We've won carton transport in three warehouse halls, and we want to run it with our own driverless carts instead of renting them. We need 40 a year. Our workshop builds them and our field technicians keep them going with hand tools, so batteries have to come out without taking the cart apart. Think of a laser-guided cart with three crosswise conveyors on its deck. Each carries one carton of 490 x 340 mm, 305 tall and up to 30 kg, and takes it from or hands it to a fixed conveyor on either side, independently of the other two. Those conveyors stand 550 mm high. A handover shouldn't take more than 4 s.

The aisles and doors allow 2.6 m length, 950 mm width and 2.25 m height over everything that sticks out. At the aisle ends it has to turn within a 2.4 m radius. The goods lift means 650 kg empty at most. It should do at least 0.8 m/s, also on our 3% ramps, and last an 8 hour shift on 48 V, topping itself up at the stops without anyone plugging it in. The reflectors already hang in the halls, centred 1960 mm up. Expect cardboard dust everywhere.

People walk the same aisles, so it must pass ISO 3691-4. If a cart dies, one person should be able to push it aside, or lift it with our stacker (tines 100 x 40 mm, 550 mm between centres). I'd like to build it for under 40,000 euros, and I don't want tooling that 40 carts a year can't pay back.

# The design

Positions along the cart count from the rear end of its body, heights from the floor.

**What the halls ask of the cart**

I size at the limits: 650 kg empty plus 3 x 30 kg is 740 kg. A 3% ramp pulls back with 740 x 9.81 x 0.03 = 218 N, and rolling drag at 2% adds 145 N. With the centre of mass near x 1125, the front wheel carries about 60%, or 4.3 kN.

**Three lanes within 2.6 m**

1. *Cartons lie with their long side across the cart.* Lanes then repeat every 515 mm. Turned the other way they would need about 665 mm each, and the cart would grow to some 2750 mm. The deck is 1530 long and the control cabinet 590.
2. *The cabinet stands at the front, over the steered wheel.* In the middle it would split the deck. Here its weight helps the wheel's grip, and the wheel's cables rise straight into it.
3. *One steered drive wheel and two fixed rear wheels.* Two driven wheels amidships would turn in less space and save the steering gear, but they need a second traction drive, castors at both ends and springing to stay on the floor at a ramp. Three wheels always touch, and a 2.4 m radius leaves them room. Steering of ±90° lets the cart pivot about its rear axle, with a sweep of 2.07 m.
4. *Two castors hang 10 mm off the floor beside the drive wheel.* They only catch a tilt. There, a ramp's foot or crest lifts them with the wheel.

**Driving and steering 740 kg**

5. *Traction.* The ramp needs 363 N x 0.125 m = 45 N m. Starting there at 0.3 m/s² needs 73 N m. A hub motor would have to make this torque directly. A 2.4 N m motor behind 40:1 gearing gives 2.4 x 40 x 0.94 = 90 N m, with 180 N m at peak. At 3000 rpm the 250 mm wheel runs at 0.98 m/s.
6. *The gear case is also the wheel's fork.* It stands on one side of the wheel, with the motor above the tyre. The inner wheel bearing, a 6307, sees 4.3 x 129/60.5 = 9.2 kN against a static rating of about 19 kN. A side slip of 3 kN adds 6.2 kN to each bearing. The 6206 in the cover then carries 11.1 kN, its whole static rating, so a larger one has to be worked out.
7. *Steering.* Scrubbing an 80 mm tyre at standstill takes about 0.7 x 4330 x 0.080/4 = 61 N m. The servo, its 80:1 gearbox and a 24:120 gear pair give 150 N m rated. A side slip of 3 kN at the floor, 471 mm below the slewing bearing, loads it with about 28 kN equivalent; it takes 50.9 kN.
8. *A spring brake of 4 N m* on the motor gives 160 N m at the wheel. The ramp needs 27. A loaded cart of 650 kg stops at about 2 m/s², so a carton pushes its guide with 60 N. I size guides for 100 N.

**Passing cartons to either side**

9. *A belt over rollers.* Bare rollers at this pitch leave gaps of 28 mm under soft carton bottoms, and each would need driving. The belt bridges the gaps, and one motor roller drives the lane: 2.2 N m / 0.025 m = 88 N, against about 30 N to start a carton at 0.5 m/s² with 5% drag. It runs at 0.28 m/s both ways.
10. *A gate at each end of each lane.* Belt friction alone shouldn't keep a carton aboard in a turn. Two fingers and a flap rise by 75°. The worm gear motor locks at 20 N m, which is 210 N at the flap's upper edge. Lowered, the flap closes the belt's nip.
11. *Guide rails stand 356 mm apart*, 8 mm clear of a carton on each side, with flared ends.

**A shift's energy within the mass limit**

12. *Four 12 V, 100 Ah lead-acid blocks.* Lithium would be lighter but dearer, and 650 kg leaves room for 120 kg of lead. At 80% discharge they give 3.8 kWh, or 480 W over 8 hours. Controls take about 180 W and steady driving about 200 W. Shoes under the body meet floor contacts and stay dead until the safety controller switches them on.
13. *The battery tray runs out 450 mm on slides* through a key-locked hatch. Behind the hatch, a foot in the far rail is first screwed down 56 mm to the floor with a hex key. It doesn't bar the tray while it is up, so a sign inside the hatch must call for it, and for screwing it up again before the cart drives.

**People in the same aisle**

14. *A safety scanner at each end* looks past the bumpers. A rubber safety edge runs along each flank, because the nose swings sideways in a turn. The edge gives 14 mm after switching. The controller limits the swing to 0.1 m/s, from which stopping takes about 11 mm.
15. *A mast on the cabinet* puts the navigation window at 1927 to 1997 mm, level with the reflectors.

**Frame, skin and cables**

16. *The frame is welded steel tube.* With all 740 kg at mid-wheelbase, bending is 7260 x 1.6/4 = 2900 N m. The two 60 x 40 x 4 lower rails alone would stay under 200 MPa, holes for rivet nuts and foot included, against a yield of 235.
17. *Lane power runs on one side and signals on the other.* The drive's leads pass through the slewing bearing to a hanger 680 mm above the motor, so 90° of steering twists them by about 132° a metre.
18. *Against dust*, the cabinet fan has a filter and the wheels' bearings are sealed.

**Making 40 a year**

- Frame: sawn tube and laser-cut plate, welded in a jig, then coated. Threads in the tubes are rivet nuts.
- Panels, covers, brackets and cabinet: laser-cut and bent sheet, so a change costs no tool.
- Gear case and cover: milled from aluminium plate, since castings need patterns. The case's shaft seats are bored in one set-up.
- Shafts and gears: turned and hobbed steel.
- Console on the roof: vacuum-formed ABS, the only plastic piece that needs a forming tool.
- Bought: motors, brake, rollers, belts, bearings, tyres, slides, the battery's foot, scanners and control gear.

**Putting it together**

1. Weld and coat the frame; set its rivet nuts.
2. Fit the rear wheels, castors, scanners and charging collector.
3. Build the steered drive on the bench, lower it in and bolt down its plate.
4. Fit the slides and the loaded battery tray, then the foot from below.
5. Build each conveyor as a unit, stretch its belt and bolt it on.
6. Fit panels, the rear one with its emergency buttons, then deck covers and guides.
7. Set on the cabinet, then its backplate, fascia, mast and console.
8. Fit the bumpers and test the stop circuit.

In service, the side covers lift off after one screw. Belts are tightened through holes in the far panel.

**Check against the brief**

The model still lacks four things that the cart needs before release: the brake's self-returning grip on the front end, a way to steer by hand, the sign for the battery's foot inside the hatch and an interlock on that foot. Two parts must also change: the front scanner has to hang higher, and the gear cover needs a larger wheel bearing.

- Size: met, 2301 x 846 x 2017 mm (2600 x 950 x 2250 allowed) over scanners, safety edges and mast head.
- Turning: met, 2.07 of 2.4 m.
- Speed and ramp: met, 0.98 m/s against 0.8, and 45 of 90 N m. Clearance at the ramp's foot is thin: 11 mm under the front scanner, and about 3 mm once the drive tyre has lost 6 mm. Tyre squash and bumps can use that up, so the front scanner must hang higher.
- Empty mass: budget 490 kg; the parts add up to nearer 560 kg. Both are under 650. To be weighed.
- Cartons, either side, 550 mm: met, with 523 mm between raised gates. A drive tyre worn by 6 mm lowers the front lane by about 4 mm. Whether cartons climb that step is to be tried; it limits the wear allowed.
- Handover: not shown. The sum is about 3.7 of 4 s: 0.6 s to lower the gate, 2.5 s of travel and 0.6 s to raise it again, without signal delays. To be timed; if it takes too long, the motor roller needs a faster gear.
- 8 hour shift: to be tested.
- Charging unattended at 48 V: met on the cart. The floor contacts and their charger come on top.
- Reflectors: met, the window's middle is at 1962 mm.
- Battery access: met, but not yet safe. Drawn out, the battery pulls with about 35 kg·m outside the wheels' support line, against some 41 from the rest. On its wheels alone the cart may lean onto its far castor, and such a lurch can hurt whoever is lifting out a 30 kg block. The foot on the far flank moves the support line outward: the battery then pulls with about 18 kg·m, against some 67 from the rest. If the foot is forgotten, the cart may still lurch, and only the sign guards against that. Left down afterwards, the foot drags on the floor and can take weight off the drive wheel, which also brakes; there too, only the sign guards. Before release the foot must bar the tray while it is up, and a switch must stop the cart driving while it is down.
- Dust: to be tested.
- Stacker: the tines fit two pockets of 114 x 54 mm inside, 550 apart, but from the far side only. The lift isn't shown: they meet the near bumper after 0.8 m, and support legs don't fit under the safety edge, 25 mm up. The stacker's capacity, tine length and legs must be asked for; if it has legs under its tines, a counterbalanced one is needed.
- Pushing a dead cart: not met with a flat battery, otherwise to be tested. It takes about 145 N on the level plus the gears' drag, and the same person must hold a button, or a lever behind a nose panel, to keep the brake lifted. Nobody can push properly with an arm inside the nose, so before release the brake must get a self-returning grip on the front end. Its pull has to follow 90° of steering without lifting the brake or binding. The way past the slewing bearing, the hand force and the lever's stroke of about 19 mm are still to be worked out. Without power the wheel also stays at its steering angle; a way to turn it by hand must be added.
- ISO 3691-4: to be tested. Someone caught at the rear can't reach the four emergency buttons at the front, so the rear panel has one near each corner too, 513 mm up. The flanks rely on the safety edges.
- 40,000 euros: not costed. Lead-acid blocks, and sheet and milled pieces that need no moulds or patterns, serve it.
- Tooling: not costed. If 40 carts a year can't pay back the console's forming tool, it must be bent from sheet.
- Hand tools in the field: to be tried. Tyres are pressed on, so spare wheels must come with their hubs.

design.py (build123d, millimetres) builds the pieces and their assembly, and ends with product, the parts list, where each made piece names the folder of its shop programs. Its other words: bodies: what moves as one, the first standing still; joins: how the copies of a body hold; joints: a tree, each at 0 in the pose drawn; couples: gears, screws, belts and cables; rolls: how it runs on the floor; cables: drawn only; order: each copy with the way it comes from, and how far; show: about six seconds of the product at work; along: threaded on before the wire is fixed; carries: the load of its use; yearly: how many are made in a year; spec: the ratings, loads, sizes and flows of such a product; drives: what moves each axis; tools: tool points with their payload. Part 1 of 5:

FILE: design.py
"""Laser-guided vehicle with three crosswise belt-over-roller conveyors and one steered drive wheel.

x runs from the rear (scanner) end to the cabinet, y across, z up from the floor.
"""

import math
from contextlib import contextmanager

from build123d import *


X, Y, Z = Vector(1, 0, 0), Vector(0, 1, 0), Vector(0, 0, 1)
SIDES = (-1, 1)
CLEAR = {3: 3.4, 4: 4.5, 5: 5.5, 6: 6.6, 8: 9, 10: 11, 12: 13.5}  # screw holes, ISO 273 medium
PITCH = {3: 0.5, 4: 0.7, 5: 0.8, 6: 1, 8: 1.25, 10: 1.5, 12: 1.75, 20: 2.5}
K6, K7, TYRE_FIT = 0.01, 0.01, 0.3  # interference of a bearing's journal, of a turning hub's seat as bored, and of a tyre's steel band
RIVET_NUTS = {5: (7, 10, 12, 5.5), 8: (11, 14, 16, 8)}  # countersunk: hole, head, length as set, thread
CLINCH_NUTS = {4: (5.4, 7.9, 2), 5: (6.4, 8.7, 2), 6: (8.7, 11, 4)}  # hole, body, height

# Body
LENGTH, HALF = 2120, 375
DECK, DECK_L = 550, 1530
SKIRT, SKIN = 130, 2  # lower edge and thickness of the panels
PANEL_TOP = DECK - 4
PANEL_SEAM, SEAM = 1552, 2
PANEL_COLUMNS = (505, 1020, 1540)
PANEL_ROWS = (175, 320, 460)
CORNER_ROWS = (150, 300, 450)
NOSE_COLUMN = 1615
END_TOP_SCREWS, END_LOW_SCREW = (-188, 0, 188), (250, 185)
REAR_BUTTONS, REAR_LEAD_X = (250, 513), 15  # they reach in between the flanges of the rear conveyor's channel, and their lead leaves through the lower one
SCANNER_NOTCH_W, SCANNER_NOTCH_TOP = 220, 200
POST_TOP, POST_W, POST_SIDE, POST_T, POST_R = 700, 65, 30, 3, 8
FRONT_POST_T = 10

# Frame of welded tube
TUBE, TUBE_WALL, TUBE_R, LOW_RAIL_H, CROSS_WALL = 40, 4, 8, 60, 3
FRAME_TOP = 480
FRAME_HALF = HALF - SKIN
FRAME_IN = FRAME_HALF - TUBE
RAIL_Y, CORNER_X = FRAME_HALF - TUBE / 2, SKIN + TUBE / 2
RAIL_X0 = SKIN + TUBE
RAIL_L = LENGTH - 2 * RAIL_X0
LOW_RAIL_TOP, TOP_RAIL_LOW = SKIRT + LOW_RAIL_H, FRAME_TOP - TUBE
LIFT_TUBE_W, LIFT_TUBE_H, LIFT_TUBE_WALL, LIFT_TUBE_X = 120, 60, 3, (850, 1400)  # for tines of 100 x 40, either side of the centre of mass
BEAM_T, BEAM_TOP, BEAM_DEEP = 4, 245, 98
BEARER_T, BEARER_W, BEARER_H, DRIVE_BEARER_T = 5, 140, 35, 25
SHELF_W, SHELF_H, SHELF_T, SHELF_Z, SHELF_X = 50, 25, 2, 448, (60, 1460)

# Bumpers
BAND_X, BAND_Z, BAND_D = (40, 2130), (35, 145), 22
LINK_X, LINK_Z, LINK_D, LINK_THREAD = (128, 1882), 108, 44, 30
LUG_X, LUG_W, LUG_T, LUG_SLOT = (260, 730, 1290, 1780, 2030), 60, 5, 4  # the slots let the band go home on its gussets
GUSSET_X = (60, 360, 660, 960, 1240, 1510, 1700, 1930, LENGTH - SKIN - LUG_T / 2)  # on the frame, behind the safety edge; the last is at the corner
GUSSET_H, GUSSET_KNEE, GUSSET_TOE = 88, 32, 16
EDGE_Z, EDGE_H, EDGE_D = 25, 30, 26
EDGE_RAIL, EDGE_CHAMBER = 7, 17  # it switches after 3 and gives 14 more
EDGE_SCREW_X, EDGE_SCREW_Z, EDGE_LEAD = (90, 590, 1085, 1580, 2080), 48, 12
EDGE_SLOT = 3  # the band's slots take up the scatter of the edge's tapped holes

# Scanners, hung upside down
SCANNER_W, SCANNER_L, SCANNER_Z = 150, 155, 25
SCANNER_CAP_H, SCANNER_WINDOW_H, SCANNER_BODY_H, SCANNER_EYE = 23, 60, 84, 90
SCANNER_BACK = {-1: 95, 1: 40}  # from the rear and the front end: each eye stands far enough out to look past the bumpers
SCANNER_SCREWS, SCANNER_SOCKET = [(y, z) for y in (-50, 50) for z in (95, 150)], 125
SCANNER_BOLTS, BRACKET_T, BRACKET_EDGE = [(70, y) for y in (-45, 45)], 4, 22

# Rear wheels and castors
REAR_X, TRACK, REAR_D, REAR_W, REAR_RIM = 170, 570, 200, 60, 160
REAR_HUB_L, AXLE_D, AXLE_THREAD, AXLE_HEAD, AXLE_FLATS, SPACER_D = 44, 25, 20, 36, 30, 32
FORK_GAP, FORK_T, FORK_L, FORK_TOP_T, FORK_TOP_W = 66, 8, 104, 12, 90
FORK_TOP = LOW_RAIL_TOP + BEARER_H - BEARER_T
FORK_BOLTS, FORK_DOWELS = [(x, y) for x in (-32, 32) for y in (-18, 18)], [(s * 42, 0) for s in SIDES]
STEER_X = 1770  # the castors stand abreast of the drive wheel, so that a ramp's foot or crest lifts them with it
CASTOR_Y, CASTOR_LIFT = 275, 10  # they only catch a tilt; on a 3 % ramp they stay clear until the drive tyre has lost 7.5, and it is changed at 6
CASTOR_PLATE, CASTOR_SHIM, CASTOR_SHIMS = (85, 100, 7.5), 2, 3  # a shim comes out for each 2 that the tyre loses
CASTOR_D, CASTOR_W, CASTOR_H, CASTOR_TRAIL, CASTOR_HUB = 100, 32, 128, 38, 44
CASTOR_BOLTS, CASTOR_PAD_W, CASTOR_PAD_T = [(x, y) for x in (-30, 30) for y in (-40, 40)], 100, 12

# Traction gearing, 40:1; lengths along the shafts count from the gear case's wheel side
DRIVE_D, DRIVE_W, DRIVE_RIM = 250, 80, 200
MODULE, PINION_Z, LAY_Z, FINAL_Z, BACKLASH = 1.5, 18, 108, 120, 0.1
LAY_UP = MODULE * (PINION_Z + FINAL_Z) / 2
MOTOR_UP = LAY_UP + MODULE * (PINION_Z + LAY_Z) / 2
CASE_Y, CASE_T, CASE_WALL, CASE_COVER_T = 45, 76, 34, 22
CASE_LOW, CASE_WAIST, CASE_TOP, CASE_HALF, CASE_TOP_HALF, CASE_R = -100, 145, 310, 112, 70, 70
CASE_ROOMS = ((0, 95), (LAY_UP, 86), (MOTOR_UP, 50))  # place and radius
CASE_ROOM_R, CASE_COVER_TOP = 12, CASE_TOP - 20
CASE_SCREWS = [(x, s * y) for x, y in ((-76, 76), (0, 103.5), (90, 99), (205, 72), (270, 22)) for s in SIDES]
CASE_DOWELS, DOWEL_SLOT, DOWEL_DEPTH = [(150, s * 90) for s in SIDES], 2, 15  # the cover takes the first in a hole, and the second in a slot that points at the first
HANGER_SCREWS = [(s * 35, y) for s in SIDES for y in (58, 95)]  # gear case to ring gear, from the steering axis
HANGER_DOWELS = [(0, 64), (0, 95)]
BEARINGS = {"6003": (17, 35, 10), "6004": (20, 42, 12), "6203": (17, 40, 12), "6205": (25, 52, 15), "6206": (30, 62, 16), "6307": (35, 80, 21)}
SEALS = {"Shaft seal": (45, 62, 8), "Motor seal": (32, 47, 7)}  # DIN 3760 A
SEAL_SHOULDER, SEAL_LEAD, SEAL_LEAD_L = 2, 1.7, 4.5
CASE_PORTS, PORT_THREAD = {"Drain plug": -82, "Breather": MOTOR_UP + 32}, 12  # M12 x 1.5 in the cover; the case is filled through the upper one
SHIM, END_PLAY = 2, 0.2
LAY_GEAR_W, LAY_SEAT_D, FINAL_GEAR_W = 16, 20, 20
LAY_GEAR_AT, FINAL_GEAR_AT = CASE_WALL + SHIM, CASE_T - SHIM - FINAL_GEAR_W
HUB_BORE, HUB_L, WHEEL_COLLAR, HUB_WASHER_D, HUB_WASHER_T = 35, 62, 41, 48, 8
HUB_WINDOW_D, HUB_WINDOW_PCD, SHRINK_FIT = 48, 116, 0.04  # the final gear is shrunk on, which carries 340 N m without its key
KEYS = {"Wheel key": (10, 8, 56, 5, 3.3), "Final gear key": (8, 7, 28, 4, 3.3), "Lay gear key": (6, 6, 14, 3.5, 2.8),
        "Brake key": (5, 5, 16, 3, 2.3), "Motor encoder key": (4, 4, 10, 2.5, 1.8), "Steering key": (6, 6, 28, 3.5, 2.8),
        "Steering encoder key": (3, 3, 14, 1.8, 1.4)}  # DIN 6885 A: width, height, length, depth in shaft and hub

# Traction motor; lengths count from its flange toward its tail
MOTOR_D, MOTOR_L, MOTOR_SPIGOT, MOTOR_SPIGOT_L, MOTOR_WALL = 102, 66, 60, 8, 14
MOTOR_FLANGE_D, MOTOR_FLANGE_T, MOTOR_PCD, GLAND_THREAD, GLAND_H = 134, 8, 118, 16, 25
STATOR_D, STATOR_BORE, STATOR_L, STATOR_AT, WINDING_L, AIR_GAP, MAGNET_BORE = 85, 63, 23, 22, 5.5, 0.6, 51
SHIELD_T, SHIELD_SPIGOT, SHIELD_PCD = 14, 4, 93.5
MOTOR_GLAND_AT, GLAND_FLAT, GLAND_FLAT_FROM, ROTOR_SLEEVE_L = 54, MOTOR_D / 2 - 1.5, 41, 16
BRAKE_D, BRAKE_L, BRAKE_PCD, BRAKE_BORE, BRAKE_HUB = 87, 36.3, 72, 14, 24
BRAKE_AT = MOTOR_L + SHIELD_T
LEVER_AT, LEVER_L, LEVER_PIN, LEVER_SWING = 16.5, 107, 6, 10
SWITCH_W, SWITCH_OUT, SWITCH_FROM, SWITCH_L = 20, 12, 6, 20  # on the brake, over its air gap
BRAKE_BACK = BRAKE_AT + BRAKE_L
COUPLING_W, COUPLING_H, COUPLING_T, COUPLING_SPAN, COUPLING_PCD = 24, 8, 0.4, 54, 68  # the encoder's torque arm
ENCODER_D, ENCODER_L, ENCODER_BORE, ENCODER_HUB, ENCODER_SEAT, ENCODER_END, ENCODER_TAP = 58, 24, 12, 18, 20, 3, 11
ENCODER_AT = BRAKE_BACK + COUPLING_H

# Steering, 400:1
STEER_MODULE, RING_Z, STEER_PINION_Z, STEER_RATIO, STEER_BACKLASH = 2, 120, 24, 80, 0.12
STEER_OFF = STEER_MODULE * (RING_Z + STEER_PINION_Z) / 2
STEER_RANGE, STEER_STOP, STOP_PIN_R, STOP_PIN_D, STOP_PIN_SEAT = 90, 95, 100, 10, 9.97
STOP_PINS = {"Fixed stop pin": 30, "Moving stop pin": 40}
RING_LOW, RING_T, RING_BOSS_D, RING_BOSS_H, RING_BORE = DRIVE_D / 2 + CASE_TOP, 20, 114, 5, 68
SLEW_D, SLEW_OD, SLEW_H, SLEW_TRACK, SLEW_INNER_PCD, SLEW_OUTER_PCD, SLEW_SCREWS = 80, 165, 22, 124, 97, 148, 10
SLEW_HEAD, SLEW_SINK = 9.5, 5.4
PLATE_W, PLATE_T, PLATE_BORE, PLATE_PILOT = 410, 15, 134, 2
PLATE_BOLT_X, PLATE_BOLT_Y, PLATE_DOWEL_Y = 180, (-170, -60, 60, 170), 115
GEARBOX_D, GEARBOX_L, GEARBOX_PILOT, GEARBOX_PCD, GEARBOX_SHAFT, SERVO_W, SERVO_L = 74, 95, 70, 85, 22, 60, 105
GEARBOX_FLANGE, GEARBOX_FLANGE_T, GEARBOX_PILOT_L, GEARBOX_SHAFT_L = 76, 10, 20, 36  # planetary gearbox of size 75
GEARBOX_COLLAR, GEARBOX_TAP, GEARBOX_SPACER = 30, 19, 8  # M8 centre hole to DIN 332; the spacer makes room for the end screw over the gear case
RESOLVER_D, RESOLVER_L, RESOLVER_PILOT, RESOLVER_PCD, RESOLVER_SHAFT = 58, 62, 36, 48, 10
RESOLVER_PILOT_L, RESOLVER_SHAFT_L, RESOLVER_POCKET, RESOLVER_SINK = 10, 20, 59, 10  # standard 58 clamping flange, sunk in the plate
RESOLVER_COLLAR, RESOLVER_TAP = 14, 10  # M4 centre hole
PLATE_TOP = FRAME_TOP + PLATE_T
GEARBOX_AT, RESOLVER_AT = PLATE_TOP + GEARBOX_SPACER, PLATE_TOP - RESOLVER_SINK
COLLAR_OUT, DRAW_GAP = 1, 1  # each shaft's collar stands proud of its pilot, and its end stops short of the washer that draws the pinion onto that collar
PINION_RECESS, PINION_WASHER_T = 8, 3
PINIONS = {  # the shaft's collar, diameter and length; face width, hub, washer, end screw
    "Steering": (GEARBOX_AT - GEARBOX_PILOT_L - COLLAR_OUT, GEARBOX_SHAFT, GEARBOX_SHAFT_L, 20, 38, 29, 8),
    "Encoder": (RESOLVER_AT - RESOLVER_PILOT_L - COLLAR_OUT, RESOLVER_SHAFT, RESOLVER_SHAFT_L, 10, 24, 16, 4)}
PINION_KEYS = {"Steering": "Steering key", "Encoder": "Steering encoder key"}
GUARD_HALF, GUARD_LEG, GUARD_H = 38, 24, 42  # round each pinion; the legs end 4 from the ring gear's tips

# Battery
CELL_W, CELL_L, CELL_H, CELL_GAP, CELL_POST = 172, 330, 215, (9, 0), (50, 120, 6)
POST_D, CELL_LEAD_D, CELL_LUG_L, BOOT_W, BOOT_H, BOOT_OUT, BOOT_GRIP = 18, 8, 22, 26, 18, 30, 0.3  # every post, lug and screw lies under a cover that grips it
FUSE_BODY, FUSE_COVER = (26, 56, 14), (32, 118, 19)
BATTERY_X = (PANEL_COLUMNS[0] + PANEL_COLUMNS[1]) / 2
TRAY_T, TRAY_W, TRAY_L, TRAY_H, TRAY_Z = 3, 366, 673, 55, LOW_RAIL_TOP + 6
PACKING, PACKING_Z = (200, 30, 3), 24  # strips in the tray, chosen from 1 to 5 thick to suit the blocks
CLAMP_W, CLAMP_T, CLAMP_L, CLAMP_ROD_Y, CLAMP_ROD_L = 50, 6, 300, 50, 236
HANDLE_D, HANDLE_W, HANDLE_OUT, HANDLE_R, HANDLE_Z = 8, 120, 31, 16, 32
SLIDE_L, SLIDE_H, SLIDE_T, SLIDE_WALL, SLIDE_Z, SLIDE_TRAVEL = 650, 76, 19, 2.5, LOW_RAIL_TOP + 42, 450
SLIDE_SCREWS, TRAY_SCREWS, SLIDE_ACCESS = (-270, -90, 90, 270), (-300, 0, 300), 12
RUNNER_W, RUNNER_H, RUNNER_T, RUNNER_X = 30, 60, 4, TRAY_W / 2 + SLIDE_T
PLUG_L, PLUG_W, PLUG_H, PLUG_SCREWS = 90, 46, 22, (-32, -12)  # both screws hold the vehicle's half
PLUG_PLATE_W, PLUG_PLATE_H, PLUG_PLATE_T, PLUG_Y, PLUG_Z = 50, 100, 5, 345, 350
HATCH_W, HATCH_H, HATCH_Z = PANEL_COLUMNS[1] - PANEL_COLUMNS[0] - TUBE, 290, 315  # the opening in the far side; the hatch shuts against both rails
HINGE_D, HINGE_L, HINGE_PIN, HINGE_PITCH, HATCH_SWING = 10, 50, 6, 200, 178
LOCK_AT, LOCK_FLATS, LOCK_SQUARE, CAM_L, CAM_T = (925, 380), 20, 8, 45, 3
LOCK_GRIP = HALF - PLUG_Y + PLUG_PLATE_T  # its cam turns behind the plug's plate
FOOT_X, FOOT_D, FOOT_HOLE, FOOT_L, FOOT_PAD_D, FOOT_PAD_H = 600, 16, 17.5, 134, 32, 14  # M16, turned from above through the open hatch
FOOT_BOSS_W, FOOT_BOSS_H, FOOT_THREAD = 30, 60, 24
FOOT_UP = SKIRT - FOOT_BOSS_H - FOOT_PAD_H  # raised, it is drawn tight against its boss and ends level with the rail, under the tray
COLLECTOR_W, COLLECTOR_L, COLLECTOR_H, COLLECTOR_FLANGE_T, COLLECTOR_BOLT, SHOE_Y = 80, 200, 35, 8, 80, 35
COLLECTOR_Y, COLLECTOR_PAD_W, COLLECTOR_PAD_T, COLLECTOR_Z = -160, 84, 10, 80  # the floor contacts pass between the scanners and the near wheels

# Conveyors
LANES, LANE_PITCH, LANE_X0 = 3, 515, 250
LANE_X = [LANE_X0 + k * LANE_PITCH for k in range(LANES)]
BELT_W, BELT_T = 310, 2
ROLLER_D, ROLLER_L, ROLLER_WALL, AXLE_HEX = 50, 314, 1.5, 11
CROWN, CROWN_L, STUD_D, STUD_L = 0.5, 60, 10, 8  # the motor roller's crown tracks the belt, and a nut on its stud takes the torque
ROLLER_Z = DECK - BELT_T - ROLLER_D / 2
END_ROLLER_Y, BED_Y = 320, [78 * k for k in range(-3, 4)]  # the belt ends 26 from the side panel
TAIL_D, TAKE_UP, JACK_X = 12, (10, 3), 182  # the tail roller's axle, its travel inward and outward, and its jack screws
JACK_LUG_Y, JACK_LUG_W, JACK_LUG_H, JACK_LUG_T = 337, 18, 24, 5
WEB_X, CHANNEL_T, CHANNEL_W, CHANNEL_L = 171, 3, 48, 740
CHANNEL_H, CHANNEL_BOLT_X = PANEL_TOP - FRAME_TOP, 26
TIE_Y, TIE_D = 117, 16
STOP_Y, STOP_Z, STOP_SHAFT_D, STOP_JOURNAL, STOP_FLAT, STOP_END, STOP_BUSH_D = 278, 513, 16, 12, 4.5, 196, 14
FINGER_T, FINGER_L, FINGER_LOW, FINGER_TOP, FINGER_HUB, FINGER_KNEE = 8, 87, 19.5, 32, 14, 36  # lowered into the deck's slots
FLAP_FROM, FLAP_LIP, FLAP_SCREW, STOP_RAISE = 63, 17, 25, 75  # lowered, the flap lies under the belt's top and shuts its nip to under 5
FINGER_X = WEB_X - 1 - END_PLAY - FINGER_T
STOP_PLAY, STOP_LEAD, FINGER_SCREW_L = 0.05, 1, 8
STOP_BOX_T, STOP_BOX_H, STOP_BOX_L, STOP_CAN_D, STOP_CAN_L, STOP_CAN_X = 42, 52, (35, 25), 36, 70, 24
STOP_SCREWS = [(27, z) for z in (-20, 20)]  # inboard of the shaft
COVER_X, SLOT_W, SLOT_Y = 158, 14, 258
GUIDE_X, GUIDE_Z, GUIDE_D, GUIDE_L, GUIDE_FLARE, GUIDE_FLARE_L, GUIDE_R = 184, 625, 12, 570, 15, 50, 36
STEM_D, STEM_L, STEM_HOLE, KNOB_L = 10, 45, 10.5, 10
GUIDE_POST_X, GUIDE_POST_Y, GUIDE_POST_T, GUIDE_POST_W, GUIDE_POST_H = 204, 265, 15, 44, 90
GUIDE_FOOT_W, GUIDE_FOOT_H, GUIDE_SCREW_Y = 80, 9, 31
EYE_Y, EYE_Z, EYE_D, EYE_L = 272, 590, 12, 28
SENSOR_Y, SENSOR_TOP, SENSOR_W, SENSOR_H, SENSOR_D, SENSOR_BACK = -180, 735, 40, 40, 22, 219
SENSOR_FOOT, SENSOR_FOOT_SCREW, SENSOR_SCREW, SENSOR_T = 33, (198, 11), 13, 5
DROP_X = 234
BOARD_L, BOARD_W, BOARD_T, BOARD_Z, BOARD_LIFT = 200, 46, 1.6, 513, 16
BOARD_SCREWS = [(u, v) for u in (-69, 69) for v in (-16, 16)]
BOARD_PLUGS = {"power": (-54, -14), "bus": (-34, -16), "roller": (49, -15), "near stop": (-52, 16), "far stop": (52, 16),
               "sensor": (-28, 16), "near eye": (0, 16), "far eye": (28, 16)}
CARTON_W, CARTON_L, CARTON_H, CARTON_T, CARTON_Y = 340, 490, 305, 4, 10
CARTON_RUN, PAYLOAD = 240, 30

# Cabinet; its pieces count from its rear wall and its floor
CAB_L, CAB_H, CAB_R, CAB_SEAM_Y = LENGTH - DECK_L, 750, 60, 309
DOOR_L, SILL_H = 383, 40
VENT_D, VENT_PITCH, VENT_RISE, VENT_LOW, VENT_HIGH = 13, 55, 26, 163, 564
LATCH_W, LATCH_H, LATCH_Z, LATCH_DEEP = 40, 80, 98, 14
TAG_W, TAG_H, TAG_Z = 110, 54, 712
FLOOR_T, FLOOR_LIP, FLOOR_BOLT_X, FLOOR_GROMMET = 3, 55, (40, 340, 520), (130, 305)
TONGUE_L, TONGUE_W, TONGUE_PLAY, KEEPER_W, KEEPER_T = 320, 10, 0.5, 40, 6
FASCIA_LOW, FASCIA_D, GASKET_GAP, GASKET_T, GASKET_W = 265, 18, 5, 8, 15
FASCIA_SCREWS, FASCIA_WINDOW = [(y, z) for y in (-325, 325) for z in (305, 665)], (600, 370, 485)
TERMINAL_W, TERMINAL_H, TERMINAL_Z = 220, 150, 540
TERMINAL_SCREWS = [(y, z) for y in (-118, 118) for z in (-60, 60)]
BUTTON_HOLE, BUTTONS_HIGH, BUTTONS_LOW = 22.5, (250, 600), (290, 100)
CORNER_LAMP_W, CORNER_LAMP_H, CORNER_LAMP_D, CORNER_LAMP_Z, CORNER_LAMP_SCREW = 170, 95, 22, 217, 55
CORNER_LAMP_Y = HALF - CORNER_LAMP_W / 2
FAN_W, FAN_T, FAN_PITCH, FAN_BORE, FAN_Z, FAN_GUARD_T = 120, 25, 105, 116, 130, 2
ISOLATOR_AT, SOUNDER_AT = (-140, 200), (140, 200)
ISOLATOR_W, ISOLATOR_T, ISOLATOR_D, ISOLATOR_L, ISOLATOR_PITCH, POLE_PITCH = 72, 10, 48, 60, 56, 28
RESET_AT, KEY_SWITCH_AT, RELEASE_AT, KEY_NOTCH = (-70, 390), (0, 390), (70, 390), (3.2, 12.9)  # IEC 60947-5-1 cut-outs
HANGER_W, HANGER_Y, HANGER_Z, HANGER_DROP = 74, -48, 600, -86  # holds the traction leads 680 above the motor
CONSOLE_X, CONSOLE_L, CONSOLE_W, CONSOLE_H = 493, 184, 630, 73
CONSOLE_WALL, CONSOLE_SPOT, CONSOLE_GAP = 3, 0.8, 0.5  # spot faces even out the formed wall, and the rim stands clear of the roof
CONSOLE_END_R, CONSOLE_EDGE_R, CONSOLE_DRAFT = 50, 14, 4
CONSOLE_SCREWS = [(435, y) for y in (-235, 235)]
LAMPS = [(482, y) for y in (-155, -105, 105, 155, 205)]
ANTENNA_AT, ANTENNA_SIZE, STALK_D, STALK_H = (505, -235), (90, 150, 30), 40, 17
MAST_X, MAST_D, MAST_WALL = 465, 70, 3
MAST_L, MAST_FOOT, MAST_FOOT_T, MAST_CABLE = 610, (100, 140), 8, 25
MAST_BOLTS = [(x, y) for x in (-35, 35) for y in (-52, 52)]
RIB_PITCH, RIB_H, RIB_T, MAST_PAD_L, MAST_PAD_T = 120, 60, 6, 170, 8  # two ribs carry the mast to the side walls
ROOF_GROMMETS, GROMMET_CLEAR = [(555, y) for y in (-130, 130)], 34
MAST_PLUG_T, MAST_PLUG_PCD, HEAD_D, HEAD_PLATE_T, HEAD_PCD, HEAD_H = 8, 44, 150, 6, 120, (65, 70, 20)
GROMMETS = {"Deck grommet": (12, 8, SKIN), "Roof grommet": (MAST_CABLE, 19, SKIN), "Floor grommet": (50, 42, FLOOR_T), "Channel grommet": (12, 8, CHANNEL_T)}  # hole, bore, panel

# Backplate and control gear
STIFFENER_W, STIFFENER_D, STIFFENER_T, STIFFENER_Y = 30, 15, 3, 255
BACKPLATE_W, BACKPLATE_H, BACKPLATE_T, BACKPLATE_LOW = 560, 640, 2, 65
BACKPLATE_SCREW_Z = (90, 365, 685)
DIN_L, DIN_Z, DIN_SCREW_Y = 470, (150, 450, 620), (-220, 0, 220)
MODULES = {  # on DIN rails: rail, y, width, height, depth
    "Near terminals": (0, -205, 36, 60, 55), "Lane terminals": (0, -155, 36, 60, 55), "Fuse terminals": (0, -105, 36, 60, 55),
    "Minus terminals": (0, -55, 36, 60, 55), "Brake relay": (0, 0, 36, 85, 75), "Logic terminals": (0, 65, 60, 60, 55),
    "Bus terminals": (0, 130, 36, 60, 55), "Far terminals": (0, 195, 60, 60, 55),
    "Main fuse": (1, -190, 36, 85, 75), "Contactor": (1, -125, 45, 85, 90), "Precharge module": (1, 36, 36, 85, 75),
    "Logic converter": (1, 85, 40, 125, 113), "Conveyor converter": (1, 165, 85, 125, 125),
    "Vehicle computer": (2, -130, 160, 110, 70), "Radio": (2, -20, 40, 110, 90),
    "Safety controller": (2, 72, 120, 100, 115), "IO module": (2, 180, 70, 100, 70)}
THROUGH_WAYS = {  # each of these ways passes one cable's cores from its lower mouth to its upper one; in the other terminal blocks all ways are bridged
    "Near terminals": ("rear link", "edge", "front link"), "Fuse terminals": ("charging", "logic", "conveyors", "steering"),
    "Far terminals": ("rear scanner", "front scanner", "front link", "edge", "rear link")}
WAY_PITCH, MOST_WAYS, FINE_WAYS = 12, 10, {"Safety controller": 14, "IO module": 6, "Fuse terminals": 4}
CONTACTOR_PITCH, CONTACTORS, END_CLAMP = 55, 3, (5, 44, 35)
SERVO_DRIVES = {"Traction drive": (-120, 285, 170, 110, 55), "Steering drive": (120, 285, 130, 90, 45)}  # y, z, width, height, depth
SERVO_PLUG_H, SERVO_PLUG_D, STEP_H, STEP_D = 14, 30, 14, 18  # the drives' plugs, and the modules' terminal steps


# ---------------------------------------------------------------- features that many pieces share

def at(point, z=Z, x=None):
    """A place at point, with its z axis along z."""
    z = Vector(z)
    return Location(Plane(Vector(point), x_dir=x or (Y if abs(z.X) > 0.9 else X), z_dir=z))


def circle_of(d, count, start=0):
    turns = [math.radians(start + 360 * k / count) for k in range(count)]
    return [(d / 2 * math.cos(a), d / 2 * math.sin(a)) for a in turns]


def on_z(points, z):
    return [(x, y, z) for x, y in points]


def block(xs, ys, zs, mode=Mode.ADD):
    """A box between limits."""
    with Locations(tuple(sum(s) / 2 for s in (xs, ys, zs))):
        Box(*(abs(b - a) for a, b in (xs, ys, zs)), mode=mode)


def rods(d, points, axis, length, mode=Mode.ADD):
    """Round bars that start at points and run along axis."""
    with Locations(*(at(p, axis) for p in points)):
        Cylinder(d / 2, length, align=(Align.CENTER, Align.CENTER, Align.MIN), mode=mode)


def holes(d, points, axis, depth):
    rods(d, points, axis, depth, Mode.SUBTRACT)


def blind_holes(d, points, axis, depth, tapped=True):
    """Holes of full size to depth; the drill runs on for three pitches under a thread, else for 1. They end in the drill's point."""
    core, beyond = (d - PITCH[d], 3 * PITCH[d]) if tapped else (d, 1)
    holes(d, points, axis, depth)
    holes(core, points, axis, depth + beyond)
    with Locations(*(at(Vector(p) + axis * (depth + beyond), axis) for p in points)):
        Cone(core / 2, 0, core / 2 / math.tan(math.radians(70)), align=(Align.CENTER, Align.CENTER, Align.MIN), mode=Mode.SUBTRACT)


def rivet_holes(d, points, axis):
    """For countersunk rivet nuts of that thread, in one wall."""
    hole, head, *_ = RIVET_NUTS[d]
    holes(hole, points, axis, TUBE_WALL)
    with Locations(*(at(p, axis) for p in points)):
        Cone(head / 2, hole / 2, (head - hole) / 2, align=(Align.CENTER, Align.CENTER, Align.MIN), mode=Mode.SUBTRACT)


def outline(points, plane=Plane.XY, radii=None):
    """A face through points; radii rounds the corners of those numbers."""
    with BuildSketch(plane) as sketch:
        Polygon(*points, align=None)
        for k, radius in (radii or {}).items():
            fillet(sketch.vertices().sort_by_distance((*points[k], 0))[0], radius)
    return sketch.sketch


def turned(points, mode=Mode.ADD):
    """Revolves (radius, z) points about z."""
    revolve(outline(points, Plane.XZ), Axis.Z, mode=mode)


def stepped(steps, start, lead=0.5):
    """(radius, z) points of a run of (diameter, z of its end), with a lead-in at both ends."""
    points, z = [], start
    for d, end in steps:
        points += [(d / 2, z), (d / 2, end)]
        z = end
    return points if not lead else [(points[0][0] - lead, start), (points[0][0], start + abs(lead)), *points[1:-1], (points[-1][0], z - abs(lead)), (points[-1][0] - lead, z)]


def shaft(steps, start, lead=0.5):
    turned([(0, start), *stepped(steps, start, lead), (0, steps[-1][1])])


def bore(steps, start, lead=0.5):
    turned([(0, start), *stepped(steps, start, -lead), (0, steps[-1][1])], Mode.SUBTRACT)


def ring(inner, outer, z0, z1, mode=Mode.ADD):
    turned([(inner / 2, z0), (outer / 2, z0), (outer / 2, z1), (inner / 2, z1)], mode)


def hexagon(flats, z0, z1, mode=Mode.ADD):
    extrude(outline(circle_of(flats / math.cos(math.pi / 6), 6), Plane.XY.offset(z0)), z1 - z0, Z, mode=mode)


def folded(points, t, radius, plane):
    """The section of bent sheet: points run along one face, the metal lies to their left, radius is the inside one."""
    path = [Vector(p) for p in points]
    lefts = [Z.cross((b - a).normalized()) for a, b in zip(path, path[1:])]
    mitres = [lefts[0], *((a + b) / (1 + a.dot(b)) for a, b in zip(lefts, lefts[1:])), lefts[-1]]
    back = [tuple(p + m * t)[:2] for p, m in zip(path, mitres)]
    radii = {}
    for k, (a, b) in enumerate(zip(lefts, lefts[1:]), 1):
        turns_left = a.cross(b).Z > 0
        radii[k], radii[2 * len(path) - 1 - k] = radius + t * turns_left, radius + t * (not turns_left)
    return outline([*points, *back[::-1]], plane, radii)


def rounded(w, h, r, centre=(0, 0), plane=Plane.XY):
    with BuildSketch(plane) as sketch, Locations(centre):
        RectangleRounded(w, h, r)
    return sketch.sketch


def tube(x0, x1, w=TUBE, h=TUBE, wall=TUBE_WALL):
    """A length of hollow section along x."""
    extrude(rounded(w, h, TUBE_R, plane=Plane.YZ.offset(x0)), x1 - x0, X)
    extrude(rounded(w - 2 * wall, h - 2 * wall, TUBE_R - wall, plane=Plane.YZ.offset(x0)), x1 - x0, X, mode=Mode.SUBTRACT)


def angle(w, h, t, x0, x1):
    extrude(outline([(0, 0), (w, 0), (w, t), (t, t), (t, h), (0, h)], Plane.YZ.offset(x0)), x1 - x0, X)


def teeth(module, count, backlash):
    """An involute spur gear of 20 degrees, with a tooth on +x."""
    pressure, pitch = math.radians(20), module * count / 2
    base, tip, root = pitch * math.cos(pressure), pitch + module, pitch - 1.25 * module
    involute = lambda a: math.tan(a) - a
    half = lambda r: (math.pi * module / 2 - backlash) / (2 * pitch) + involute(pressure) - involute(math.acos(min(base / r, 1)))
    point = lambda r, a: Vector(r * math.cos(a), r * math.sin(a))
    foot, step, edges = max(base, root), 2 * math.pi / count, []
    for k in range(count):
        a = k * step
        rise, fall = ([point(r, a + s * half(r)) for r in (foot, 0.6 * foot + 0.4 * tip, tip)] for s in SIDES)
        edges += [Edge.make_three_point_arc(*rise), Edge.make_three_point_arc(rise[-1], point(tip, a), fall[-1]), Edge.make_three_point_arc(*fall[::-1]),
                  Edge.make_three_point_arc(point(root, a + half(root)), point(root, a + step / 2), point(root, a + step - half(root)))]
        if foot > root:
            edges += [Edge.make_line(point(root, a - half(root)), rise[0]), Edge.make_line(fall[0], point(root, a + half(root)))]
    return Face(Wire(edges))


def shaft_keyway(key, d, middle):
    width, _, length, depth, _ = KEYS[key]
    with BuildSketch(Plane((d / 2 - depth, 0, middle), Z, X)) as slot:
        SlotOverall(length, width)
    extrude(slot.sketch, d / 2, X, mode=Mode.SUBTRACT)


def hub_keyway(key, d, z0, z1):
    width, *_, depth = KEYS[key]
    block((0, d / 2 + depth), (-width / 2, width / 2), (z0, z1), Mode.SUBTRACT)


# ---------------------------------------------------------------- frame

RAIL_SEATS = [x + s * (WEB_X + CHANNEL_BOLT_X) for x in LANE_X for s in SIDES] + [DECK_L + x for x in FLOOR_BOLT_X]
RAIL_COLUMNS = (*PANEL_COLUMNS, NOSE_COLUMN)


def panel_holes(points):
    """In both side walls, so that one tube serves left and right."""
    for s in SIDES:
        rivet_holes(5, [(x, s * TUBE / 2, z) for x, z in points], Y * -s)


def make_lower_rail():
    with BuildPart() as rail:
        tube(0, RAIL_L, h=LOW_RAIL_H)
        panel_holes([(x - RAIL_X0, PANEL_ROWS[0] - SKIRT - LOW_RAIL_H / 2) for x in RAIL_COLUMNS])
        rivet_holes(8, [(x - RAIL_X0, 0, -LOW_RAIL_H / 2) for x in LUG_X], Z)
        holes(FOOT_HOLE, [(FOOT_X - RAIL_X0, 0, LOW_RAIL_H / 2)], -Z, LOW_RAIL_H)
    return rail.part


def make_upper_rail():
    with BuildPart() as rail:
        tube(0, RAIL_L)
        panel_holes([(x - RAIL_X0, 0) for x in RAIL_COLUMNS])
        rivet_holes(8, [(x - RAIL_X0, 0, TUBE / 2) for x in RAIL_SEATS], -Z)
    return rail.part


def make_upright():
    with BuildPart() as upright:
        tube(0, TOP_RAIL_LOW - LOW_RAIL_TOP)
        panel_holes([(PANEL_ROWS[1] - LOW_RAIL_TOP, 0)])
    return upright.part


def make_corner_upright():
    with BuildPart() as upright:
        tube(0, FRAME_TOP - SKIRT)
        panel_holes([(z - SKIRT, 0) for z in PANEL_ROWS])
        rivet_holes(5, [(z - SKIRT, 0, TUBE / 2) for z in CORNER_ROWS], -Z)
    return upright.part


def make_end_cross_member():
    with BuildPart() as member:
        tube(-FRAME_IN, FRAME_IN)
        rivet_holes(5, [(y, TUBE / 2, 0) for y in END_TOP_SCREWS], -Y)
    return member.part


def make_lower_cross_member():
    with BuildPart() as member:
        tube(-FRAME_IN, FRAME_IN, h=LOW_RAIL_H, wall=CROSS_WALL)
    return member.part


def make_drive_bearer():
    with BuildPart() as bearer:
        Box(2 * FRAME_IN, TUBE, DRIVE_BEARER_T)
        holes(10, [(y, 0, DRIVE_BEARER_T / 2) for y in PLATE_BOLT_Y], -Z, DRIVE_BEARER_T)
        holes(8, [(PLATE_DOWEL_Y, 0, DRIVE_BEARER_T / 2)], -Z, DRIVE_BEARER_T)
    return bearer.part


def make_lifting_tube():
    with BuildPart() as lifting:
        tube(-FRAME_HALF, FRAME_HALF, LIFT_TUBE_W, LIFT_TUBE_H, LIFT_TUBE_WALL)
    return lifting.part


def make_collector_pad():
    with BuildPart() as pad:
        extrude(rounded(COLLECTOR_PAD_W, COLLECTOR_L, 8), COLLECTOR_PAD_T, Z)
        holes(8, [(0, s * COLLECTOR_BOLT, 0) for s in SIDES], Z, COLLECTOR_PAD_T)
    return pad.part


def make_foot_boss():
    half = FOOT_BOSS_W / 2
    with BuildPart() as boss:
        block((-half, half), (-half, half), (-FOOT_BOSS_H, 0))
        holes(FOOT_D, [(0, 0, 0)], -Z, FOOT_BOSS_H)
        holes(FOOT_HOLE, [(0, 0, 0)], -Z, FOOT_BOSS_H - FOOT_THREAD)
    return boss.part


def scanner_notch(plane, depth):
    extrude(rounded(SCANNER_NOTCH_W, 2 * (SCANNER_NOTCH_TOP - SKIRT), 8, plane=plane), depth, X, mode=Mode.SUBTRACT)


def make_end_beam():
    high = BEAM_TOP - SKIRT
    with BuildPart() as beam:
        extrude(folded([(BEAM_DEEP, high), (0, high), (0, 0)], BEAM_T, BEAM_T, Plane.XZ), FRAME_IN, both=True)
        scanner_notch(Plane.YZ, BEAM_T)
        rivet_holes(5, [(0, s * END_LOW_SCREW[0], END_LOW_SCREW[1] - SKIRT) for s in SIDES], X)
        holes(CLEAR[6], [(x - SKIN, y, high) for x, y in SCANNER_BOLTS], -Z, BEAM_T)
    return beam.part


def make_wheel_bearer():
    half = BEARER_W / 2
    with BuildPart() as bearer:
        extrude(folded([(half, 0), (half, BEARER_H), (-half, BEARER_H), (-half, 0)], BEARER_T, BEARER_T, Plane.XZ), FRAME_HALF, both=True)
        for d, points in ((CLEAR[12], FORK_BOLTS), (8, FORK_DOWELS)):
            holes(d, [(x, s * TRACK / 2 + y, BEARER_H) for s in SIDES for x, y in points], -Z, BEARER_T)
    return bearer.part


def make_castor_pad():
    half, wide = CASTOR_PAD_W / 2, FRAME_IN - CASTOR_Y
    with BuildPart() as pad:
        extrude(outline([(-half, -wide), (half, -wide), (half, wide), (-half, wide)], radii={0: 10, 1: 10}), CASTOR_PAD_T, Z)
        holes(8, on_z(CASTOR_BOLTS, 0), Z, CASTOR_PAD_T)
    return pad.part


def make_battery_runner():
    with BuildPart() as runner:
        angle(RUNNER_W, RUNNER_H, RUNNER_T, -FRAME_HALF, FRAME_HALF)
        for d, places in ((CLINCH_NUTS[5][0], SLIDE_SCREWS), (SLIDE_ACCESS, TRAY_SCREWS)):
            holes(d, [(x, 0, SLIDE_Z - LOW_RAIL_TOP) for x in places], Y, RUNNER_T)
    return runner.part


def make_plug_plate():
    with BuildPart() as plate:
        extrude(rounded(PLUG_PLATE_W, PLUG_PLATE_H, 3), PLUG_PLATE_T, -Z)
        holes(5, [(0, y, 0) for y in PLUG_SCREWS], -Z, PLUG_PLATE_T)
    return plate.part


def make_cable_shelf():
    half = (SHELF_X[1] - SHELF_X[0]) / 2
    with BuildPart() as shelf:
        angle(SHELF_W, SHELF_H, SHELF_T, -half, half)
    return shelf.part


def make_front_post():
    wide, high = POST_W - SKIN, POST_TOP - FRAME_TOP
    with BuildPart() as post:
        extrude(outline([(-wide / 2, 0), (wide / 2, 0), (wide / 2, high), (-wide / 2, high)], radii={2: 10, 3: 10}), FRONT_POST_T, Z)
    return post.part


# ---------------------------------------------------------------- panels and bumpers

SIDE_SCREWS = [(x, z) for x in (CORNER_X, *PANEL_COLUMNS) for z in PANEL_ROWS]
NOSE_SCREWS = [(NOSE_COLUMN, z) for z in PANEL_ROWS[::2]] + [(LENGTH - CORNER_X, z) for z in PANEL_ROWS]
END_SCREWS = [(y, PANEL_ROWS[-1]) for y in END_TOP_SCREWS] + [(s * END_LOW_SCREW[0], END_LOW_SCREW[1]) for s in SIDES]
CORNER_SCREWS = [(s * RAIL_Y, z) for s in SIDES for z in CORNER_ROWS]
NOSE_LOW = BAND_Z[1] + SEAM  # the nose panels come off over the bumpers


def make_side_panel():
    high, low, step = PANEL_TOP - SKIRT, FRAME_TOP - SKIRT, DECK_L - SEAM
    with BuildPart() as panel:
        extrude(outline([(2 * SKIN, 0), (PANEL_SEAM, 0), (PANEL_SEAM, low), (step, low), (step, high), (2 * SKIN, high)], Plane.XZ), SKIN / 2, both=True)
        holes(CLEAR[5], [(x, -SKIN / 2, z - SKIRT) for x, z in SIDE_SCREWS], Y, SKIN)
    return panel.part


def make_far_side_panel():
    with BuildPart() as panel:
        add(make_side_panel())
        extrude(rounded(HATCH_W, HATCH_H, 4 + SEAM, (BATTERY_X, HATCH_Z - SKIRT), Plane.XZ), SKIN, both=True, mode=Mode.SUBTRACT)
        holes(8, [(x + s * JACK_X, -SKIN / 2, ROLLER_Z - SKIRT) for x in LANE_X for s in SIDES], Y, SKIN)  # a key reaches the belts' jack screws
    return panel.part


def make_battery_hatch():
    with BuildPart() as hatch:
        extrude(rounded(HATCH_W - 2 * SEAM, HATCH_H - 2 * SEAM, 4, plane=Plane.XZ), SKIN / 2, both=True)
        with BuildSketch(Plane.XZ) as hole, Locations((LOCK_AT[0] - BATTERY_X, LOCK_AT[1] - HATCH_Z)):
            Circle(BUTTON_HOLE / 2)
            Rectangle(LOCK_FLATS + 0.3, 2 * BUTTON_HOLE, mode=Mode.INTERSECT)
        extrude(hole.sketch, SKIN, both=True, mode=Mode.SUBTRACT)
    return hatch.part


def hinge_half(s):
    """A barrel with the foot that it is welded by; s is -1 for the lower half, on the panel."""
    r = HINGE_D / 2
    rods(HINGE_D, [(0, 0, s * 0.05)], Z * s, HINGE_L / 2)
    block((s * SEAM / 2, s * (r + 1)), (-r, -2), (s * 0.05, s * HINGE_L / 2))


def make_hinge_pin():
    with BuildPart() as half:
        hinge_half(-1)
        shaft([(HINGE_PIN, 18)], -1, 0.8)
    return half.part


def make_hinge_socket():
    with BuildPart() as half:
        hinge_half(1)
        holes(HINGE_PIN + 0.2, [(0, 0, 0)], Z, 19)
    return half.part


def make_hatch_lock():
    with BuildPart() as housing:
        add(panel_device(28, 4, LOCK_GRIP - 0.1))
        for s in SIDES:
            block((s * LOCK_FLATS / 2, s * LOCK_FLATS), (-LOCK_FLATS, LOCK_FLATS), (-LOCK_GRIP, 0), Mode.SUBTRACT)
        bore([(12.1, 4)], -LOCK_GRIP, 0)
    return housing.part


def make_hatch_knob():
    half = LOCK_SQUARE / 2
    with BuildPart() as knob:  # it turns the cam, and is the hatch's pull
        shaft([(12, 4.1), (24, 7)], -LOCK_GRIP)
        block((-half, half), (-half, half), (0.2 - LOCK_GRIP - CAM_T, -LOCK_GRIP))
        extrude(rounded(40, 7, 3, plane=Plane.XY.offset(6)), 12, Z)
        rods(16, [(0, 0, 6)], Z, 12)
        block((-4, 4), (-1.2, 1.2), (6, 18), Mode.SUBTRACT)  # only a key frees it
        holes(6, [(0, 0, -LOCK_GRIP - CAM_T)], Z, 12)
    return knob.part


def make_hatch_cam():
    half = LOCK_SQUARE / 2 + 0.05
    with BuildPart() as cam:
        extrude(rounded(CAM_L + 10, 20, 8, (CAM_L / 2 - 5, 0)), CAM_T, -Z)
        block((-half, half), (-half, half), (-CAM_T, 0), Mode.SUBTRACT)
    return cam.part


def make_nose_panel():
    with BuildPart() as panel:
        block((SEAM, LENGTH - PANEL_SEAM), (-SKIN / 2, SKIN / 2), (NOSE_LOW - SKIRT, FRAME_TOP - SKIRT))
        holes(CLEAR[5], [(x - PANEL_SEAM, -SKIN / 2, z - SKIRT) for x, z in NOSE_SCREWS], Y, SKIN)
    return panel.part


def end_panel(top):
    with BuildPart() as panel:
        block((0, SKIN), (SKIN - FRAME_HALF, FRAME_HALF - SKIN), (0, top - SKIRT))
        scanner_notch(Plane.YZ, SKIN)
        holes(CLEAR[5], [(0, y, z - SKIRT) for y, z in END_SCREWS + CORNER_SCREWS], X, SKIN)
    return panel.part


def make_rear_panel():
    y, z = REAR_BUTTONS
    with BuildPart() as panel:
        add(end_panel(PANEL_TOP))
        holes(BUTTON_HOLE, [(0, s * y, z - SKIRT) for s in SIDES], X, SKIN)
    return panel.part


def make_front_panel():
    return end_panel(FRAME_TOP)


def make_far_corner_post():
    with BuildPart() as post:
        extrude(folded([(0, -POST_W), (0, 0), (POST_SIDE, 0)], POST_T, POST_T, Plane.XY), POST_TOP - SKIRT, Z)
        fillet(post.edges().group_by(Axis.Z)[-1].filter_by(lambda e: abs(e.length - POST_T) < 0.01), POST_R)
        holes(CLEAR[5], [(0, RAIL_Y - HALF, z - SKIRT) for z in CORNER_ROWS], -X, POST_T)
        holes(CLEAR[5], [(CORNER_X, 0, z - SKIRT) for z in PANEL_ROWS], Y, POST_T)
    return post.part


def make_near_corner_post():
    with BuildPart() as post:
        mirror(make_far_corner_post(), Plane.XZ)
    return post.part


GUIDE_SCREWS = [(GUIDE_POST_X, s * GUIDE_POST_Y + k * GUIDE_SCREW_Y) for s in SIDES for k in SIDES]
SENSOR_FOOT_SCREWS = [(SENSOR_FOOT_SCREW[0], SENSOR_Y + s * SENSOR_FOOT_SCREW[1]) for s in SIDES]


def deck_cover(x0, x1, lanes):
    """The strip from x0 to x1; lanes are (centre, side) of the conveyors that it borders."""
    with BuildPart() as cover:
        block((x0, x1), (-HALF, HALF), (0, SKIN))
        for centre, side in lanes:
            for s in SIDES:  # berths of the stop fingers
                block((centre + side * (COVER_X - 1), centre + side * (COVER_X + SLOT_W)), (s * SLOT_Y, s * HALF), (0, SKIN), Mode.SUBTRACT)
            holes(CLEAR[5], [(centre + side * x, y, 0) for x, y in GUIDE_SCREWS], Z, SKIN)
            if side > 0:
                holes(CLEAR[5], [(centre + x, y, 0) for x, y in SENSOR_FOOT_SCREWS], Z, SKIN)
                holes(12, [(centre + DROP_X, y, 0) for y in (-EYE_Y, SENSOR_Y, EYE_Y)], Z, SKIN)
    return cover.part


def make_rear_deck_cover():
    with BuildPart() as cover:
        add(deck_cover(-LANE_X0, -COVER_X, [(0, -1)]))
        chamfer(cover.edges().filter_by(Axis.Z).group_by(Axis.X)[0], POST_T)  # clear of the corner posts' bends
    return cover.part


def make_middle_deck_cover():
    return deck_cover(COVER_X, LANE_PITCH - COVER_X, [(0, 1), (LANE_PITCH, -1)])

def make_front_deck_cover():
    end = DECK_L - SEAM - LANE_X[-1]
    with BuildPart() as cover:
        add(deck_cover(COVER_X, end + 1, [(0, 1)]))
        for s in SIDES:
            block((end - FRONT_POST_T - 1, end + 1), (s * (HALF - POST_W - 1), s * HALF), (0, SKIN), Mode.SUBTRACT)
    return cover.part


def bumper_band():
    low, high = BAND_Z
    with BuildPart() as band:
        extrude(folded([(0, 0), (BAND_D, 0), (BAND_D, high - low), (0, high - low)], SKIN, SKIN, Plane.YZ.offset(BAND_X[0])), BAND_X[1] - BAND_X[0], X)
        holes(LINK_THREAD + 0.5, [(x, BAND_D, LINK_Z - low) for x in LINK_X], -Y, SKIN)
        with BuildSketch(Plane.XZ.offset(-BAND_D)) as slots, Locations(*((x, EDGE_SCREW_Z - low) for x in EDGE_SCREW_X)):
            SlotCenterToCenter(EDGE_SLOT, CLEAR[5])
        extrude(slots.sketch, SKIN, -Y, mode=Mode.SUBTRACT)
        holes(EDGE_LEAD, [(DECK_L + FLOOR_GROMMET[0], BAND_D, EDGE_SCREW_Z - low)], -Y, SKIN)  # the safety edge's lead
    return band.part


def make_far_bumper_band():
    with BuildPart() as band:
        add(bumper_band())
        for x in LIFT_TUBE_X:  # a fork truck's tines enter here
            extrude(rounded(LIFT_TUBE_W, LIFT_TUBE_H, TUBE_R, (x, SKIRT - LIFT_TUBE_H / 2 - BAND_Z[0]), Plane.XZ), BAND_D, Y, mode=Mode.SUBTRACT)
    return band.part


def make_near_bumper_band():
    with BuildPart() as band:
        mirror(bumper_band(), Plane.XZ)
    return band.part


def make_bumper_lug():
    reach = HALF + BAND_D - SKIN - RAIL_Y
    with BuildPart() as lug:
        extrude(outline([(-LUG_W / 2, -18), (LUG_W / 2, -18), (LUG_W / 2, reach), (-LUG_W / 2, reach)], radii={0: 10, 1: 10}), LUG_T, -Z)
        with BuildSketch():
            SlotCenterToCenter(LUG_SLOT, CLEAR[8], rotation=90)
        extrude(amount=-LUG_T, mode=Mode.SUBTRACT)
    return lug.part


def make_bumper_gusset():
    half, reach = TUBE / 2, HALF + BAND_D - SKIN - RAIL_Y
    points = [(-half, 0), (-half, -10), (reach - GUSSET_TOE, -GUSSET_H), (reach, -GUSSET_H), (reach, -GUSSET_KNEE - 10), (half, -GUSSET_KNEE), (half, 0)]
    with BuildPart() as gusset:  # the band bears on its toe, and the optical link's lead passes over its knee
        extrude(outline(points, radii={2: 5, 3: 3, 4: 3, 5: 8}), LUG_T / 2, both=True)
    return gusset.part


EDGE_HOLES = [(x - sum(BAND_X) / 2, 0, EDGE_SCREW_Z - EDGE_Z) for x in EDGE_SCREW_X]


def make_safety_edge():
    half = (BAND_X[1] - BAND_X[0]) / 2
    with BuildPart() as edge:  # rubber and rail are one solid
        extrude(outline([(0, 0), (EDGE_D, 0), (EDGE_D, EDGE_H), (0, EDGE_H)], Plane.YZ, {1: 5, 2: 8}), half, both=True)
        extrude(rounded(EDGE_CHAMBER, EDGE_H - 10, 4, (EDGE_RAIL + EDGE_CHAMBER / 2, EDGE_H / 2), Plane.YZ), half - 5, both=True, mode=Mode.SUBTRACT)  # switching chamber
        holes(5, EDGE_HOLES, Y, EDGE_RAIL - 0.5)
    return edge.part


def make_optical_link():
    with BuildPart() as link:
        shaft([(LINK_THREAD, 0), (LINK_D, 4)], -14, 1)
        holes(LINK_D - 14, [(0, 0, 4)], -Z, 1)
    return link.part


def make_link_nut():
    with BuildPart() as nut:
        hexagon(36, 0, 5)
        holes(LINK_THREAD, [(0, 0, 0)], Z, 5)
    return nut.part


# ---------------------------------------------------------------- scanners

def scanner_bracket(end):
    """Its flange reaches to the end beam's bolts: outward at the rear, inward at the front."""
    top, bolts = BEAM_TOP - BEAM_T - SCANNER_Z, [(x - SCANNER_BACK[end], y) for x, y in SCANNER_BOLTS]
    face = top - BRACKET_T * (end < 0)
    with BuildPart() as bracket:
        extrude(folded([(bolts[0][0] + end * BRACKET_EDGE, face), (0, face), (0, 70)], BRACKET_T, BRACKET_T, Plane.XZ), SCANNER_W / 2 - 5, both=True)
        holes(CLINCH_NUTS[6][0], on_z(bolts, top), -Z, BRACKET_T)
        holes(CLEAR[6], [(0, y, z) for y, z in SCANNER_SCREWS], X, BRACKET_T)
        holes(24, [(0, 0, SCANNER_SOCKET)], X, BRACKET_T)
    return bracket.part


def make_scanner_bracket():
    return scanner_bracket(-1)


def make_front_scanner_bracket():
    return scanner_bracket(1)


def make_scanner():
    half, low = SCANNER_W / 2, SCANNER_CAP_H + SCANNER_WINDOW_H
    with BuildPart() as scanner:
        extrude(outline([(0, -half), (0, half), (-SCANNER_L, half), (-SCANNER_L, -half)], Plane.XY.offset(low), {2: 22, 3: 22}), SCANNER_BODY_H, Z)
        fillet(scanner.edges().group_by(Axis.Z)[-1], 4)
        rods(SCANNER_W - 14, [(-SCANNER_EYE, 0, 0)], Z, SCANNER_CAP_H)
        fillet(scanner.edges().group_by(Axis.Z)[0], 8)
        block((-60, 0), (-45, 45), (8, SCANNER_CAP_H))
        block((-24, 0), (-45, 45), (SCANNER_CAP_H, low))
        rods(16, [(0, 0, SCANNER_SOCKET)], X, 14)  # keyed M12 socket
        holes(6, [(0, y, z) for y, z in SCANNER_SCREWS], -X, 12)
    return scanner.part


def make_scanner_window():
    with BuildPart() as window:
        with Locations((-SCANNER_EYE, 0, SCANNER_CAP_H + SCANNER_WINDOW_H / 2)):
            Cone(42, 60, SCANNER_WINDOW_H)
    return window.part


# ---------------------------------------------------------------- rear wheels and castors

def make_fork_top():
    with BuildPart() as top:
        extrude(rounded(FORK_L, FORK_TOP_W, 3), FORK_TOP_T, -Z)
        holes(12, on_z(FORK_BOLTS, 0), -Z, FORK_TOP_T)
        holes(8, on_z(FORK_DOWELS, 0), -Z, FORK_TOP_T)
    return top.part


def make_fork_cheek():
    high = FORK_TOP - FORK_TOP_T - REAR_D / 2
    with BuildPart() as cheek:
        extrude(outline([(-FORK_L / 2 + 4, high), (-30, -30), (30, -30), (FORK_L / 2 - 4, high)], radii={1: 25, 2: 25}), FORK_T / 2, both=True)
        holes(AXLE_D, [(0, 0, -FORK_T / 2)], Z, FORK_T)
    return cheek.part


def make_rear_axle():
    grip = FORK_GAP + 2 * FORK_T
    with BuildPart() as axle:
        shaft([(AXLE_HEAD, 0), (AXLE_D - 0.01, grip - 2), (AXLE_THREAD - 3.5, grip + 2), (AXLE_THREAD, grip + 31)], -8, 1)
        for s in SIDES:  # spanner flats
            block((s * AXLE_FLATS / 2, s * AXLE_HEAD), (-AXLE_HEAD, AXLE_HEAD), (-8, -2), Mode.SUBTRACT)
    return axle.part


def make_rear_hub():
    _, outer, wide = BEARINGS["6205"]
    seat, half = outer - K7, REAR_HUB_L / 2  # the tyre's band closes the seats to N7
    with BuildPart() as hub:
        shaft([(REAR_RIM + TYRE_FIT, REAR_W / 2)], -REAR_W / 2, 1)
        bore([(REAR_RIM - 20, -half), (seat, wide - half), (outer - 8, half - wide), (seat, half), (REAR_RIM - 20, REAR_W / 2)], -REAR_W / 2)
        chamfer(hub.edges().filter_by(lambda e: e.geom_type == GeomType.CIRCLE and abs(e.radius - seat / 2) < 0.01 and abs(abs(e.center().Z) - half) < 0.01), 0.5)
    return hub.part


def spacer(length):
    with BuildPart() as sleeve:
        ring(AXLE_D + 0.5, SPACER_D, 0, length)
    return sleeve.part


def make_inner_spacer():
    return spacer(REAR_HUB_L - 2 * BEARINGS["6205"][2])


def make_outer_spacer():
    return spacer((FORK_GAP - REAR_HUB_L) / 2)


def tyre(d, wide, rim):
    seat = (rim + TYRE_FIT - 0.09) / 2  # the bore is rim as bought, and is drawn stretched by its hub
    with BuildPart() as band:  # tread and steel band are one solid
        revolve(outline([(seat, -wide / 2), (d / 2, 2 - wide / 2), (d / 2, wide / 2 - 2), (seat, wide / 2)], Plane.XZ, {1: 4, 2: 4}), Axis.Z)
    return band.part


def make_rear_tyre():
    return tyre(REAR_D, REAR_W, REAR_RIM)


def make_castor_shim():
    with BuildPart() as shim:
        extrude(rounded(*CASTOR_PLATE), CASTOR_SHIM, Z)
        holes(CLEAR[8], on_z(CASTOR_BOLTS, 0), Z, CASTOR_SHIM)
    return shim.part


def make_castor_plate():
    with BuildPart() as plate:
        extrude(rounded(*CASTOR_PLATE), 3, -Z)
        shaft([(18, -15.7), (12, -7.5), (56, -3)], -18.5, 0)  # upper race and king pin
        holes(CLEAR[8], on_z(CASTOR_BOLTS, 0), -Z, 3)
    return plate.part


def make_castor_fork():
    axle, half = (-CASTOR_TRAIL, CASTOR_D / 2 - CASTOR_H), CASTOR_HUB / 2
    with BuildPart() as fork:
        extrude(folded([(-half, -CASTOR_H), (-half, -15.5), (half, -15.5), (half, -CASTOR_H)], 2.5, 4, Plane.YZ), CASTOR_D, both=True)
        extrude(outline([(32, -13), (-32, -13), (axle[0] - 16, axle[1] - 13), (axle[0] + 9, axle[1] - 13), (32, -23)], Plane.XZ, {2: 9, 3: 9}), CASTOR_D, both=True, mode=Mode.INTERSECT)
        rods(60, [(0, 0, -13)], Z, 5.4)  # lower race
        holes(12.2, [(0, 0, 0)], -Z, 20)
        rods(10, [(axle[0], -half, axle[1])], Y, CASTOR_HUB)
        for s in SIDES:
            rods(16, [(axle[0], s * (half + 2.5), axle[1])], Y * s, 6)
    return fork.part


def make_castor_wheel():
    with BuildPart() as wheel:
        Cylinder(CASTOR_D / 2, CASTOR_W)
        fillet(wheel.edges().filter_by(GeomType.CIRCLE), 5)
        for s in SIDES:
            holes(0.7 * CASTOR_D, [(0, 0, s * CASTOR_W / 2)], Z * -s, 9)
        Cylinder(11, CASTOR_HUB - 0.4)
        Hole(5.1)
    return wheel.part
